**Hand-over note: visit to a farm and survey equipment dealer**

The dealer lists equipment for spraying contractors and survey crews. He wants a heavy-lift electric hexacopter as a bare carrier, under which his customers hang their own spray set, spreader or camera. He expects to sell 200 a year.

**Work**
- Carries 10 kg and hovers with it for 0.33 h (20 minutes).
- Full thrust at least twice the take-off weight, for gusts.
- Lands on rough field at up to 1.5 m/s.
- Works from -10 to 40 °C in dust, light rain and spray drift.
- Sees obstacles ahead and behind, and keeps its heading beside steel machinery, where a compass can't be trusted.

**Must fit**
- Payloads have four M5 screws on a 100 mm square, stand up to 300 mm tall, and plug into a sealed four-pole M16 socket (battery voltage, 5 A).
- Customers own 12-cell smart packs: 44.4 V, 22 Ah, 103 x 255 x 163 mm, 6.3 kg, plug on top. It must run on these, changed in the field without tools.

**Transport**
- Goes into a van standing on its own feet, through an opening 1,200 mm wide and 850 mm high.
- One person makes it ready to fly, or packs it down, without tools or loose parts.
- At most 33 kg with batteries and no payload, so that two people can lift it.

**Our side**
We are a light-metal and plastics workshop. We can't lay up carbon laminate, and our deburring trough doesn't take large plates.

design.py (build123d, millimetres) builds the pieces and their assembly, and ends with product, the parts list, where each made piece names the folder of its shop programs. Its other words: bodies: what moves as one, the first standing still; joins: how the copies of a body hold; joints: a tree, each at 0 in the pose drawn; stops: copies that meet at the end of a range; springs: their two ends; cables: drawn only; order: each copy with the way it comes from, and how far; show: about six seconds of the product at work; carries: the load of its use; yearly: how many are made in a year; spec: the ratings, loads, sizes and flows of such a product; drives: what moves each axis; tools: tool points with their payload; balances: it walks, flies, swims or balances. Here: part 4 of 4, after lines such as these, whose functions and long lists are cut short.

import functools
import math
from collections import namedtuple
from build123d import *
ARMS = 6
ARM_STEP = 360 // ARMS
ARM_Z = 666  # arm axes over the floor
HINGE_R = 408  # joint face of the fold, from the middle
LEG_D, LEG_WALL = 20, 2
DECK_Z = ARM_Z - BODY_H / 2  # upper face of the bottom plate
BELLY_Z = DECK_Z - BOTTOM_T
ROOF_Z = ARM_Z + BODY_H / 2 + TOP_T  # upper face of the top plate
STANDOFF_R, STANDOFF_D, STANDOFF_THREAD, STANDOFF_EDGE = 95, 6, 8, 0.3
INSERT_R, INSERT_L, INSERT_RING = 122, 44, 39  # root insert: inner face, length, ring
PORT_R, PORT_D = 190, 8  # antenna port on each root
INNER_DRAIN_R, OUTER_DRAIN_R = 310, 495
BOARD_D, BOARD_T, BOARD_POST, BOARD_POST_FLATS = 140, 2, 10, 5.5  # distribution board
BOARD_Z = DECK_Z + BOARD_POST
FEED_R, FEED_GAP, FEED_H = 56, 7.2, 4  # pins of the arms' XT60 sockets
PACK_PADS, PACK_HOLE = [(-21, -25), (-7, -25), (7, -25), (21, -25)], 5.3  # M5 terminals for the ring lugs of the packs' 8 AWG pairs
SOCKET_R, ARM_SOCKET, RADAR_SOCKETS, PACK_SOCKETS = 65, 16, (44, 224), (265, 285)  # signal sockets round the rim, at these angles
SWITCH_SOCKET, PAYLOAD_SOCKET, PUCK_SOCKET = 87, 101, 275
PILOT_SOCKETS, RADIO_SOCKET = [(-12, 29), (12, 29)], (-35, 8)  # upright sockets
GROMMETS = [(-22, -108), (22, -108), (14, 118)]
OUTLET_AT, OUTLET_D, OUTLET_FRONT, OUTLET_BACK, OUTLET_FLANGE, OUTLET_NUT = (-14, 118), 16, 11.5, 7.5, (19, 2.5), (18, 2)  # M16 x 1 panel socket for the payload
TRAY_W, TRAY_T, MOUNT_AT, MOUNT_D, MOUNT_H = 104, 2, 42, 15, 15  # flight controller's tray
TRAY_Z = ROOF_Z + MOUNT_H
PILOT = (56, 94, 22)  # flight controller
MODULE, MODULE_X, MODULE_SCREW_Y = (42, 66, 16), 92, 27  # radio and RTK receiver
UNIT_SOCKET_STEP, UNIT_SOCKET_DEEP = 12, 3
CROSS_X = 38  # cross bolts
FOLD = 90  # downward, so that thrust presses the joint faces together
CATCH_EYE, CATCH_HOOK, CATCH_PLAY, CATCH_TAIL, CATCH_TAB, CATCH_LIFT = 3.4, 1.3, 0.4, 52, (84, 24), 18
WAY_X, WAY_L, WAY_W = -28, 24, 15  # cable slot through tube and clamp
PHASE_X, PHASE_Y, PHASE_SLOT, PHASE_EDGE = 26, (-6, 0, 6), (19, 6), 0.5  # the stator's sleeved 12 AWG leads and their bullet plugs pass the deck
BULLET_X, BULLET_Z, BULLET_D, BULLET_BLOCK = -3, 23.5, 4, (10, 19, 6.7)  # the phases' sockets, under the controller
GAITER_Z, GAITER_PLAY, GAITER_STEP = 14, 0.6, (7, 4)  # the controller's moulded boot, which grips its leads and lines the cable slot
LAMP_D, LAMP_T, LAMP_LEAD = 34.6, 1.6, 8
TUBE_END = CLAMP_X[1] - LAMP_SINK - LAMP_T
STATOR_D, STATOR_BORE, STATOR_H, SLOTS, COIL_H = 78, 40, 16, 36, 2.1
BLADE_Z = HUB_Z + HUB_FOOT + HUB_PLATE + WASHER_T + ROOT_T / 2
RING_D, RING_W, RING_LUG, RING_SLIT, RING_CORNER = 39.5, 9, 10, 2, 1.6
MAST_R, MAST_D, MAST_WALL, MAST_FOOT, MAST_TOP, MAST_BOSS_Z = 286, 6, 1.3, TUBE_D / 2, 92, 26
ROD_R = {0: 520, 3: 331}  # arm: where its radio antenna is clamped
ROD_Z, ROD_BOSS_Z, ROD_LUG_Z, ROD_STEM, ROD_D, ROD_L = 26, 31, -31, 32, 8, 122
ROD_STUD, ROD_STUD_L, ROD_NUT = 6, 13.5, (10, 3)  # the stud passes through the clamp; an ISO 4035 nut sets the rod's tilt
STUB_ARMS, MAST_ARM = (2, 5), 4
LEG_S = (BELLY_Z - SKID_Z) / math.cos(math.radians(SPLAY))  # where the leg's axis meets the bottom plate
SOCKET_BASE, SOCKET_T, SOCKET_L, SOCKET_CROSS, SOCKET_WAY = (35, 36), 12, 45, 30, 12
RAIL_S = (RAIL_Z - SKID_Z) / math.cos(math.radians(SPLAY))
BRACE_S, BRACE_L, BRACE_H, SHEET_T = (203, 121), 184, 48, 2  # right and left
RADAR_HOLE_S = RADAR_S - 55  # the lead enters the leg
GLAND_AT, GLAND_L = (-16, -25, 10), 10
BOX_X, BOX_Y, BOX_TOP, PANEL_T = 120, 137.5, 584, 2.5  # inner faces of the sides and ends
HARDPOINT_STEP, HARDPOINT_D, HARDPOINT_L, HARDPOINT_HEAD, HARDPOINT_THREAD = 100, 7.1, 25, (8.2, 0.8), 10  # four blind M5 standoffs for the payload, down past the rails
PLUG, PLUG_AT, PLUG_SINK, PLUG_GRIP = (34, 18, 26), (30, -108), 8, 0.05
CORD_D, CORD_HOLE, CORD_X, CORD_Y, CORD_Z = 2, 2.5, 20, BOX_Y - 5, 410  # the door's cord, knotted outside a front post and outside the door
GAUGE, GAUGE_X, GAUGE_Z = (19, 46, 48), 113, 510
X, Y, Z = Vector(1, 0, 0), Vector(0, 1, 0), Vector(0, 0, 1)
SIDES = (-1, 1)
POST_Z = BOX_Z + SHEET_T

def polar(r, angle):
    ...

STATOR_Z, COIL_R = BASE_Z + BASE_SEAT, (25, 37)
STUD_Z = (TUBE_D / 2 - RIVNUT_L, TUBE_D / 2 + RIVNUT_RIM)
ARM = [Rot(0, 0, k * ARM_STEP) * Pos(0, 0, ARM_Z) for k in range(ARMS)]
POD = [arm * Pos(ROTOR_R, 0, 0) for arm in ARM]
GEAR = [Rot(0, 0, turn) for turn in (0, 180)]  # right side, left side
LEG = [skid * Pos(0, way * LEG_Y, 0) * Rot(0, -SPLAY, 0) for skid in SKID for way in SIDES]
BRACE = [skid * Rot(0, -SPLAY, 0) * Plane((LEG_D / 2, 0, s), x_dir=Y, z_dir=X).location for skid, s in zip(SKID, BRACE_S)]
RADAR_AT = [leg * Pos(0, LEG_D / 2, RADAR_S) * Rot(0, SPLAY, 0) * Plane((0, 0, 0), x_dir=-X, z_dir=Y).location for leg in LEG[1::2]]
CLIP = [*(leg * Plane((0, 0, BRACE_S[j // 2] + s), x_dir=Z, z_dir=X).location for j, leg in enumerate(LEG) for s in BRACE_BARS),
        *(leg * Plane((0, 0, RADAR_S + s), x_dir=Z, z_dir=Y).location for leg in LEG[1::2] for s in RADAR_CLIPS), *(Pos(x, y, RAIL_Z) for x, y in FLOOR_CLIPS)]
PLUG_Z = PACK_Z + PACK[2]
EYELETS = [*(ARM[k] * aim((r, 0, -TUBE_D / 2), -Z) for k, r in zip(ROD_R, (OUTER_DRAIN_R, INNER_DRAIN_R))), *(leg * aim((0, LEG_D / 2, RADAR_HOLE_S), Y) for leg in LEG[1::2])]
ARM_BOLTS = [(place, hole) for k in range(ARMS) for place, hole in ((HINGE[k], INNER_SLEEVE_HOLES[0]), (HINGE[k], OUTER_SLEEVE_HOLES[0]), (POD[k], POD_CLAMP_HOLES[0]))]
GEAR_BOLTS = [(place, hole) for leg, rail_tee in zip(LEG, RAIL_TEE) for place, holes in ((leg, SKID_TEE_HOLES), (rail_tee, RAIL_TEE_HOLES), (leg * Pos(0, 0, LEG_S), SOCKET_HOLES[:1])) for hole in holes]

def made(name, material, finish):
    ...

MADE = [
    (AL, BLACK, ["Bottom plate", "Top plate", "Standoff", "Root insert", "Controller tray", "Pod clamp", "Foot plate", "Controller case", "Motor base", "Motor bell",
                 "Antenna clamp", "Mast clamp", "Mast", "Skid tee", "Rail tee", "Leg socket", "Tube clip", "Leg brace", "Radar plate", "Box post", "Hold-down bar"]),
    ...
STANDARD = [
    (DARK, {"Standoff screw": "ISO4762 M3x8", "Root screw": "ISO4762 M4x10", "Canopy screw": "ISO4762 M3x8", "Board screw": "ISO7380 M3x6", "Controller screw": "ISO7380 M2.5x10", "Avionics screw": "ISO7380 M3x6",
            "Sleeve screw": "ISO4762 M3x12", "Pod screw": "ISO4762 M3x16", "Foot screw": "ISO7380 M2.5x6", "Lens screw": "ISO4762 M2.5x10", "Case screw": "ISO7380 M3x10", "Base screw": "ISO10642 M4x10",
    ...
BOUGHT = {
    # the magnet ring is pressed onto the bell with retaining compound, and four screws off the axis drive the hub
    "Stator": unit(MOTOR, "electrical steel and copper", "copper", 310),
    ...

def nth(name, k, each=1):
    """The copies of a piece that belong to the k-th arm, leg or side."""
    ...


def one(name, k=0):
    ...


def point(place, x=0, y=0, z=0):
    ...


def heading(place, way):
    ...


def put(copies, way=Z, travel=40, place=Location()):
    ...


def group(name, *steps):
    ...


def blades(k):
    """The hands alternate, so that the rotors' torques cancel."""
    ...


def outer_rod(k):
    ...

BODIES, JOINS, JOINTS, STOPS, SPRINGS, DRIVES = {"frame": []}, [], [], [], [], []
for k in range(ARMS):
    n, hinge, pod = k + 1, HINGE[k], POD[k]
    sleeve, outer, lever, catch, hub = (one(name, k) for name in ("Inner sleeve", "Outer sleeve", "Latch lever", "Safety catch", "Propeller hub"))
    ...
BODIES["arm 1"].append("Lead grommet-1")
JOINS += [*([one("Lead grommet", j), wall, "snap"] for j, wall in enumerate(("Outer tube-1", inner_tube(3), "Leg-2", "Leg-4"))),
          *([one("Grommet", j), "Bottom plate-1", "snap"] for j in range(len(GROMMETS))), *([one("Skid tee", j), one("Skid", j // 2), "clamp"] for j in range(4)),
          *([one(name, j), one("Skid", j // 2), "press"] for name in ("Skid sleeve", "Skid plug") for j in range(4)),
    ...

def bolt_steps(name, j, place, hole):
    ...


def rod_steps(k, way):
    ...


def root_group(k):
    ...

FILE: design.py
def arm_steps(k):
    n, arm, (low_out, top_out), (low_in, top_in), case_screws = k + 1, ARM[k], nth("Bearing outer ring", k, 2), nth("Bearing inner ring", k, 2), nth("Case screw", k, 4)
    bell = group(f"bell {n}", one("Motor bell", k), put(one("Motor shaft", k)), put(one("Magnet ring", k), -Z))
    # a tube anvil, piloted in the empty lower seat, backs the upper inner ring as the shaft goes in; the lower bearing follows under a punch that bears on both its rings, with the base held by its tapped holes
    motor = group(f"motor {n}", one("Motor base", k), put([top_out, top_in], Z, 15), put(one("Stator", k)), bell, put(f"@bell {n}"), put([low_out, low_in], -Z, 15), put(one("Circlip", k), -Z, 10),
                  put(one("Controller case", k), -Z), put(nth("Base screw", k, 4), -Z), put(one("Speed controller", k), -Z), put(nth("Controller screw", k, 4), -Z, 20))
    outer = group(f"outer arm {n}", one("Outer tube", k), *(rod_steps(k, -X) if outer_rod(k) else []), put(one("Outer sleeve", k), -X, 60, arm), put(nth("Sleeve screw", k, 4)[2:], -Y, 25, arm),
                  put(one("Latch setter", k), -X, 25, arm), *bolt_steps("Arm", 3 * k + 1, *ARM_BOLTS[3 * k + 1]), *(put(bush, side * Y, 20, arm) for side, bush in zip(SIDES, nth("Hinge bush", k, 2))),
                  put(one("Blade strap", k), X, 230, arm), put(one("Pod clamp", k), X, 80, arm), put(nth("Pod screw", k, 2), -Y, 30, arm), *bolt_steps("Arm", 3 * k + 2, *ARM_BOLTS[3 * k + 2]),
                  put(one("Foot plate", k), -Z, 10), put(nth("Foot screw", k, 2), -Z, 10), *(put(one(name, k), X, 15, arm) for name in ("Lamp board", "Lens seal", "Lens")), put(nth("Lens screw", k, 2), X, 30, arm),
                  motor, put(f"@motor {n}"), put(case_screws[0::2], -Y, 15, arm), put(case_screws[1::2], Y, 15, arm))
    latch = group(f"latch {n}", one("Latch lever", k), put(one("Latch bar", k), -Y, 20, arm), put(one("Catch spring", k), -Z, 15), put(one("Safety catch", k), -Z, 15), put(one("Catch pin", k), -Y, 20, arm))
    return [outer, put(f"@outer arm {n}", X, 40, arm), put(nth("Friction plate", k, 2), -Z, 15), put(one("Pressure sleeve", k), -Y, 10, arm),
            group(f"hinge pin {n}", one("Hinge screw", k), put(one("Hinge spring", k), Y, 40, arm)), put(f"@hinge pin {n}", -Y, 40, arm),
            latch, {"put": [f"@latch {n}"], "path": [heading(arm, X * 2.5), [0, 0, 30]]}, put(one("Lever pin", k), -Y, 20, arm)]


def propeller_steps(k):
    washers, bushed = nth("Blade washer", k, 4), []
    for letter, copy, bush in zip("ab", blades(k), nth("Blade bush", k, 2)):
        bushed += [group(f"blade {k + 1}{letter}", bush, put(copy, Z, 10)), put(f"@blade {k + 1}{letter}", Z, 20)]
    return [group(f"propeller {k + 1}", one("Propeller hub", k), put(washers[0::2], Z, 20), *bushed, put(washers[1::2], Z, 10), put(nth("Friction ring", k, 2), Z, 10),
                  put(one("Hub cap", k), Z, 10), put(nth("Blade screw", k, 2))),
            put(f"@propeller {k + 1}", Z, 20), put(nth("Hub screw", k, 4))]


def clip_steps(clips):
    return [put(one("Tube clip", j), -Z, 30, CLIP[j]) for j in clips]


def clip_screws(clips):
    return put([copy for j in clips for copy in nth("Clip screw", j, 2)], Z, 12, CLIP[clips[0]])


def gear_side(side):
    steps = []
    for j, way in zip((2 * side, 2 * side + 1), SIDES):
        steps += [put(one("Skid tee", j), way * Y, 280, GEAR[side]), put(one("Leg", j), Z, 40, LEG[j]), put(one("Rail tee", j), Z, 290, LEG[j]), put(one("Leg socket", j), Z, 45, LEG[j]),
                  *(step for b in (0, 1, 2, 4) for step in bolt_steps("Gear", 5 * j + b, *GEAR_BOLTS[5 * j + b])), put(one("Skid plug", j), way * Y, 20, GEAR[side]), put(one("Skid sleeve", j), way * Y, 170, GEAR[side])]
    brace_clips, radar_clips, radar = range(6 * side, 6 * side + 6), range(12 + 2 * side, 14 + 2 * side), RADAR_AT[side]
    return group(f"gear side {side + 1}", one("Skid", side), *steps, *clip_steps(brace_clips), put(one("Leg brace", side), Z, 10, BRACE[side]), clip_screws(brace_clips),
                 *clip_steps(radar_clips), put(one("Radar plate", side), Z, 10, radar), clip_screws(radar_clips), put(one("Radar", side), Z, 10, radar), put(nth("Radar screw", side, 2), -Z, 10, radar))


def copies(name, first, last):
    return [f"{name}-{n}" for n in range(first, last + 1)]


BOX_CLIPS = range(16, 20)
ORDER = [
    {"put": ["Bottom plate-1"]}, put(copies("Grommet", 1, 3)), put("Payload socket-1", Z, 15), put("Payload nut-1", -Z, 15),
    put(copies("Standoff", 1, 6)), put(copies("Standoff screw", 1, 6), -Z, 15), put(copies("Board post", 1, 4)), put(copies("Board screw", 1, 4), -Z, 15),
    *(step for k in range(ARMS) for step in (root_group(k), put(f"@root {k + 1}", Z, 60), put(nth("Root screw", k, 4), -Z, 15))),
    group("battery box", "Box floor-1", put("Clinch nut-1", X, 10), put("Clinch nut-2", -X, 10), put(copies("Payload post", 1, 4), Z, 30), put(copies("Runner tape", 1, 4), Z, 10), put(copies("Pack runner", 1, 4), Z, 10),
          put(copies("Box post", 1, 4)), put(copies("Post screw", 1, 4), -Z, 15), put(copies("Door insert", 1, 2), -Y, 20),
          group("bar", "Hold-down bar-1", put("Runner tape-5", -Z, 10), put("Pack runner-5", -Z, 10)), group("right side", "Box side-1", put("Battery pad-3", -X, 20)), group("left side", "Box side-2", put("Battery pad-4", X, 20)),
          put("@right side", X), put("@bar", -X, 20), put("@left side", -X), put(nth("Side screw", 0, 6), X, 15), put(nth("Side screw", 1, 6), -X, 15)),
    group("landing gear", "Rail-1", gear_side(0), put("@gear side 1", X), put("Rail-2", -X), put("@battery box", -X, 320), gear_side(1), put("@gear side 2", -X),
          *(step for j in range(4) for step in bolt_steps("Gear", 5 * j + 3, *GEAR_BOLTS[5 * j + 3])), *clip_steps(BOX_CLIPS), clip_screws(BOX_CLIPS),
          group("rear end", "Box end-1", put("Battery pad-2", -Y, 20), put("Arming switch-1", Y, 10)), put("@rear end", Y, 30), put(copies("End screw", 1, 4), Y, 15)),
    put("@landing gear", -Z), put(copies("Socket screw", 1, 16), Z, 60), put("Distribution board-1", Z, 60), put(copies("Board screw", 5, 8), Z, 15),
    *(step for k in range(ARMS) for step in arm_steps(k)), *(put(one("Lead grommet", j), Z, 6, at) for j, at in enumerate(EYELETS)),
    *rod_steps(3, X)[2:], group("mast", "Mast-1", put("Lead sleeving-1", -Z, 15)), put("@mast", Z, 20), put("Satellite puck-1", Z, 15), put(copies("RTK antenna", 1, 2), Z, 25), put(copies("Port bung", 1, 4), Z, 10),
    # every lead is drawn in, plugged or bolted to the board before the deck closes the body
    group("deck", "Top plate-1", put(copies("Rubber mount", 1, 4), Z, 10), put(["Radio-1", "RTK receiver-1"]), put(copies("Avionics screw", 5, 8), -Z, 10), put(copies("Canopy seal", 1, 6), Z, 10)),
    put("@deck"), put(copies("Root screw", 25, 48), Z, 15), put(copies("Standoff screw", 7, 12), Z, 15),
    group("pilot", "Controller tray-1", put("Flight controller-1"), put(copies("Avionics screw", 1, 4), -Z, 10)), put("@pilot", Z, 10),
    group("cover", "Canopy-1", put(copies("Canopy block", 1, 4), -Z, 20), put(copies("Canopy insert", 1, 4), -Z, 10)), put("@cover", Z, 130), put(copies("Canopy screw", 1, 4), -Z, 15),
    *(step for k in range(ARMS) for step in propeller_steps(k)),
    *(put(pack, -Y, 290) for pack in copies("Battery pack", 1, 2)),    *(step for j in range(2) for step in (group(f"pack plug {j + 1}", one("Battery plug", j), put(one("Plug hood", j), -Z, 20)), put(f"@pack plug {j + 1}", Z, 12))),
    group("door", "Box door-1", put("Battery pad-1", Y, 20)), put("@door", -Y, 30), put(copies("Door screw", 1, 2), -Y, 20),
]


# ---------------------------------------------------------------- wiring
def lead(d, finish, *legs):
    """A cable round the corners of its legs, each (body, place, corners), bent to BEND diameters."""
    corners = [(body, (place * Pos(*p)).position) for body, place, points in legs for p in points]
    ways = [(b - a).normalized() for (_, a), (_, b) in zip(corners, corners[1:])]
    stations = [(*corners[0], ways[0])]
    for (body, at), before, after in zip(corners[1:], ways, ways[1:]):
        back = BEND * d * math.tan(math.radians(before.get_angle(after) / 2))
        stations += [(body, at - before * back, before), (body, at + after * back, after)] if back > 0.1 else [(body, at, after)]
    stations.append((*corners[-1], ways[-1]))
    return {"d": d, "finish": finish, "through": [[body, [round(v, 2) for v in at], [round(v, 4) for v in way]] for body, at, way in stations]}


def fixed(*corners, place=Location()):
    return "frame", place, corners


def rim_socket(angle):
    """The last two corners of a lead that plugs into the distribution board's rim."""
    return [(*polar(r, angle), BOARD_TOP + 1.5) for r in (SOCKET_R + 17, SOCKET_R)]


def snake(stations, rise, y, z):
    return [(x, y, z + rise * (j % 2)) for j, x in enumerate(stations)]


def over_fold(k, y, z):
    """Through the hinge's cable way, then snaking in the outer tube for the slack that the fold draws out."""
    return fixed((HINGE_R - CROSS_X, y, z), place=ARM[k]), (f"arm {k + 1}", ARM[k], [(HINGE_R + CROSS_X, y, z), *snake(*SLACK, y, z)])


def round_tube(antenna_r, drain_r):
    """From an antenna's stud round its tube and in at the drain hole."""
    start = antenna_r + RING_W / 2 - ROD_STUD_L
    return [(start, 0, ROD_Z), (start - 7, 0, ROD_Z), (drain_r + 4, 17, 16), (drain_r + 3, 23, 0), (drain_r, 17, -17), (drain_r, 9, -27), (drain_r, 0, -26), (drain_r, 0, -13.5), (drain_r - 14, 9, -10), (drain_r - 28, *COAX_AT)]


def module_socket(side, way, slot):
    return [(side * MODULE_X + slot * UNIT_SOCKET_STEP, way * y, MODULE_SOCKET_Z) for y in (MODULE[1] / 2 + 22, MODULE[1] / 2 - UNIT_SOCKET_DEEP)]


def pilot_socket(way, slot):
    return [(slot * UNIT_SOCKET_STEP, way * y, TRAY_Z + TRAY_T + PILOT[2] / 2) for y in (PILOT[1] / 2 + 20, PILOT[1] / 2 - UNIT_SOCKET_DEEP)]


BEND, RED, GREY = 3.3, "red rubber", "black rubber"
BOARD_TOP, MODULE_SOCKET_Z = BOARD_Z + BOARD_T, ROOF_Z + MODULE[2] / 2
POWER_AT, SIGNAL_Z, COAX_AT = (5, -6.5), -9.5, (9.3, -4.2)  # in the arm's bore, under the cross bolts
SLACK, COAX_SLACK = (range(515, 740, 28), 21), (range(357, 200, -13), 13)  # bends and their rise: over 30 of slack, of which the fold draws out 18 to 28
FEED_Z, UNDER_TRAY = BOARD_TOP + FEED_H - ARM_Z, ROOF_Z + MOUNT_H / 2

# Pack rail: two 12S 22 Ah packs in parallel, 44.4 V, 116 A in the loaded hover and 390 A at full throttle, which the flight controller holds to 320 A, fused in each pack; an 8 AWG pair from each plug to ring lugs on the distribution board.
#   Each pack reports its volts, amperes and temperature on a data line of its own. The gauge (250 mA fuse) and the payload socket (5 A fuse, with two control lines) take the pack rail.
# Each of the six motors: three 12 AWG phase leads (69 A peak) with bullet plugs to its 80 A speed controller (sensorless, brakes electrically). The controller's 12 AWG pair (65 A peak) plugs into an XT60 socket
#   behind its own 80 A fuse, and its throttle lead into a line of its own, so that a fault in one arm stops that motor only. Pair and lead run in one braided sleeve from the boot to the root.
# 12 V rail, 1 A, 0.9 A drawn, from its own fused converter: two radars (a serial line each), the radio and the satellite puck (alone on its CAN pair), each behind a fuse. Each lamp board takes 12 V, 40 mA from its speed controller.
# Two 5 V rails, 1 A each, from two separately fused converters: either carries the flight controller and, through it, the RTK receiver (0.9 A). Each has its own lead, and both leads carry all six throttle lines.
# Stop: the arming switch is a momentary input that the flight controller latches. Held for 2 s, or on the radio's stop command, it ends all six throttle signals and the speed controllers shut their bridges off;
#   a broken or shorted switch lead changes nothing in flight. Door and plugs come off by hand and leave the aircraft dead.
# The puck's and the radars' leads are drawn in with their crimp contacts bare, and their plug housings are clicked on in the body; the antennas' MMCX plugs pass their holes, and the slit grommets follow.
CABLES = []
for k in range(ARMS):
    arm = f"arm {k + 1}"
    for side, colour in zip(SIDES, (GREY, RED)):
        y, z, out = side * POWER_AT[0], POWER_AT[1], side * GAITER_STEP[1]
        CABLES.append(lead(4.5, colour, fixed((FEED_R, side * FEED_GAP / 2, FEED_Z), (STANDOFF_R, side * FEED_GAP / 2, FEED_Z), (INSERT_R, y, z), place=ARM[k]), *over_fold(k, y, z),
                           (arm, POD[k], [(WAY_X, out, z), (WAY_X, out, GAITER_Z)])))
    signal_x, lamp_x = (WAY_X + side * GAITER_STEP[0] for side in SIDES)
    CABLES.append(lead(3, GREY, fixed(*rim_socket(k * ARM_STEP + ARM_SOCKET)[::-1]), fixed((INSERT_R - 12, 0, SIGNAL_Z), place=ARM[k]), *over_fold(k, 0, SIGNAL_Z), (arm, POD[k], [(signal_x, 0, SIGNAL_Z), (signal_x, 0, GAITER_Z)])))
    CABLES += [lead(4.5, GREY, (arm, POD[k], [(BULLET_X, y, BULLET_Z), (PHASE_X, y, BULLET_Z), (PHASE_X, y, STATOR_Z - COIL_H)])) for y in PHASE_Y]
    CABLES.append(lead(2.5, GREY, (arm, POD[k], [(lamp_x, 0, GAITER_Z), (lamp_x, 0, 5), (0, 0, 5), (14, 0, LAMP_LEAD), (TUBE_END, 0, LAMP_LEAD)])))
for side, angle in zip(SIDES, PACK_SOCKETS):
    plug, grommet, y = side * PLUG_AT[0], side * GROMMETS[1][0], PLUG_AT[1] + 6
    CABLES.append(lead(2.5, GREY, fixed((plug, y, PLUG_Z + PLUG[2]), (plug, y, PLUG_Z + PLUG[2] + 8), (grommet, y, BELLY_Z - 10), (grommet, y, BOARD_TOP + 1.5), *rim_socket(angle))))
for (x, y), colour in zip(PACK_PADS, (GREY, RED, RED, GREY)):
    apart = math.copysign(3.6, x) * (1 if colour == GREY else -1)
    plug, grommet = (math.copysign(at[0], x) + apart for at in (PLUG_AT, GROMMETS[0]))
    CABLES.append(lead(7, colour, fixed((plug, PLUG_AT[1], PLUG_Z + PLUG[2]), (plug, PLUG_AT[1], PLUG_Z + PLUG[2] + 8), (grommet, PLUG_AT[1], BELLY_Z - 10), (grommet, PLUG_AT[1], ARM_Z + 15), (x, y, ARM_Z + 15), (x, y, BOARD_TOP))))
for side, (radar, leg) in enumerate(zip(RADAR_AT, LEG[1::2])):
    CABLES.append(lead(3, GREY, fixed((GLAND_AT[0], GLAND_AT[1] - GLAND_L, GLAND_AT[2] + SHEET_T), place=radar),
                       fixed((0, LEG_D / 2 + SHEET_T + GLAND_AT[2], RADAR_HOLE_S), (0, -2, RADAR_HOLE_S), (4.5, 0, RAIL_S - 30), (4.5, 0, LEG_S - SOCKET_CROSS), (0, 0, LEG_S - 8), (0, 0, LEG_S + 22), place=leg),
                       fixed(*rim_socket(RADAR_SOCKETS[side]))))
CABLES += [
    lead(3, GREY, fixed((GAUGE_X, BOX_Y + 14, GAUGE_Z + GAUGE[2] / 2), (GAUGE_X, BOX_Y + 14, BELLY_Z - 22), (*GROMMETS[2], BELLY_Z - 22), (*GROMMETS[2], BOARD_TOP + 4), *rim_socket(SWITCH_SOCKET))),
    lead(CORD_D, GREY, fixed((BOX_X, -CORD_Y, CORD_Z), *snake(range(96, 40, -13), 13, -CORD_Y, CORD_Z), (CORD_X, -CORD_Y, CORD_Z), (CORD_X, -BOX_Y - PANEL_T, CORD_Z))),  # no lead, but the door's nylon cord
    lead(2.5, GREY, fixed((MAST_R, 0, MAST_TOP), (MAST_R, 0, 6), (MAST_R - 20, 11, 6), (INSERT_R - 6, 11, 6), place=ARM[MAST_ARM]), fixed(*rim_socket(PUCK_SOCKET))),
    lead(3.5, GREY, fixed((*OUTLET_AT, DECK_Z + OUTLET_BACK), (*OUTLET_AT, ARM_Z + 2), (*polar(SOCKET_R + 32, PAYLOAD_SOCKET), ARM_Z + 2), *rim_socket(PAYLOAD_SOCKET))),
    *(lead(3, GREY, fixed((x, y, BOARD_TOP), (x, y, UNDER_TRAY - 1), (x, PILOT[1] / 2 + 20, UNDER_TRAY - 1), *pilot_socket(1, side))) for side, (x, y) in zip(SIDES, PILOT_SOCKETS)),
    lead(3, GREY, fixed((*RADIO_SOCKET, BOARD_TOP), (*RADIO_SOCKET, UNDER_TRAY), (-58, 18, UNDER_TRAY), (-58, 55, UNDER_TRAY), *module_socket(-1, 1, 1))),
    *(lead(3, GREY, fixed(*pilot_socket(-1, side)[::-1], *module_socket(side, -1, -side))) for side in SIDES),
    lead(1.8, GREY, ("arm 1", ARM[0], [*round_tube(ROD_R[0], OUTER_DRAIN_R), (HINGE_R + CROSS_X, *COAX_AT)]), fixed((HINGE_R - CROSS_X, *COAX_AT), *snake(*COAX_SLACK, *COAX_AT), (INSERT_R, *COAX_AT), place=ARM[0]),
         fixed((25, 28, ARM_Z + 8), (22, 28, UNDER_TRAY), (-25, 62, UNDER_TRAY), (-70, 68, UNDER_TRAY), *module_socket(-1, 1, 0))),
    lead(1.8, GREY, fixed(*round_tube(ROD_R[3], INNER_DRAIN_R), (INSERT_R, *COAX_AT), place=ARM[3]), fixed((-30, -20, ARM_Z + 8), (-30, -20, UNDER_TRAY), (-58, -28, UNDER_TRAY), (-66, -66, UNDER_TRAY), *module_socket(-1, -1, 0))),
    *(lead(1.8, GREY, fixed((PORT_R, 0, STUD_Z[0]), (PORT_R, 0, COAX_AT[1]), (INSERT_R, 0, COAX_AT[1]), (36, 0, 12), (36, 0, UNDER_TRAY - ARM_Z), place=ARM[k]), fixed((24, way * 62, UNDER_TRAY), (70, way * 68, UNDER_TRAY), *module_socket(1, way, 0)))
      for k, way in zip(STUB_ARMS, (1, -1))),
]


def every(name, value):
    return {name.format(k + 1): value for k in range(ARMS)}


SHOW = [
    {"move": {**every("blade {}a", -90), **every("blade {}b", 90), **every("catch {}", CATCH_LIFT)}, "seconds": 0.6},
    {"move": every("lever {}", 60), "seconds": 0.3},
    {"move": every("fold {}", FOLD), "seconds": 1},
    {"move": every("fold {}", 0), "seconds": 1},
    {"move": every("lever {}", 0), "seconds": 0.3},
    {"move": {**every("blade {}a", 0), **every("blade {}b", 0), **every("catch {}", 0)}, "seconds": 0.6},
    {"move": every("rotor {}", 1800), "light": True, "seconds": 3, "steady": True},
]

product = {
    "name": "Folding-arm heavy-lift hexacopter",
    "yearly": 200,
    "pieces": {**{key: entry for material, finish, names in MADE for name in names for key, entry in made(name, material, finish).items()},
               **{name: {"bought": size, "finish": finish} for finish, sizes in STANDARD for name, size in sizes.items()}, **BOUGHT},
    "bodies": BODIES, "joins": JOINS, "joints": JOINTS, "stops": STOPS, "springs": SPRINGS, "drives": DRIVES, "cables": CABLES, "order": ORDER, "show": SHOW,
    "tools": [{"on": "Box floor-1", "at": [0, 0, POST_Z - HARDPOINT_L], "payload_kg": 10}],  # the middle of the four payload posts' ends
    "balances": True,
    "carries": [{"on": copies("Payload post", 1, 4), "newtons": 240}],  # over the payload's 226 N at full thrust, 2.3 g
    "spec": {"grams": 30300,
             "mates": [["Box floor-1", f"holes {HARDPOINT_STEP}"]],
             "volts": 44.4, "watts": 5150, "run_hours": 0.3,  # hovering with the payload
             "loads": [{"on": "Propeller hub-1", "newtons": 150, "way": [0, 0, 1], "at": point(POD[0], 0, 0, BLADE_Z)}]},  # a rotor's full thrust; all six arms are alike
}
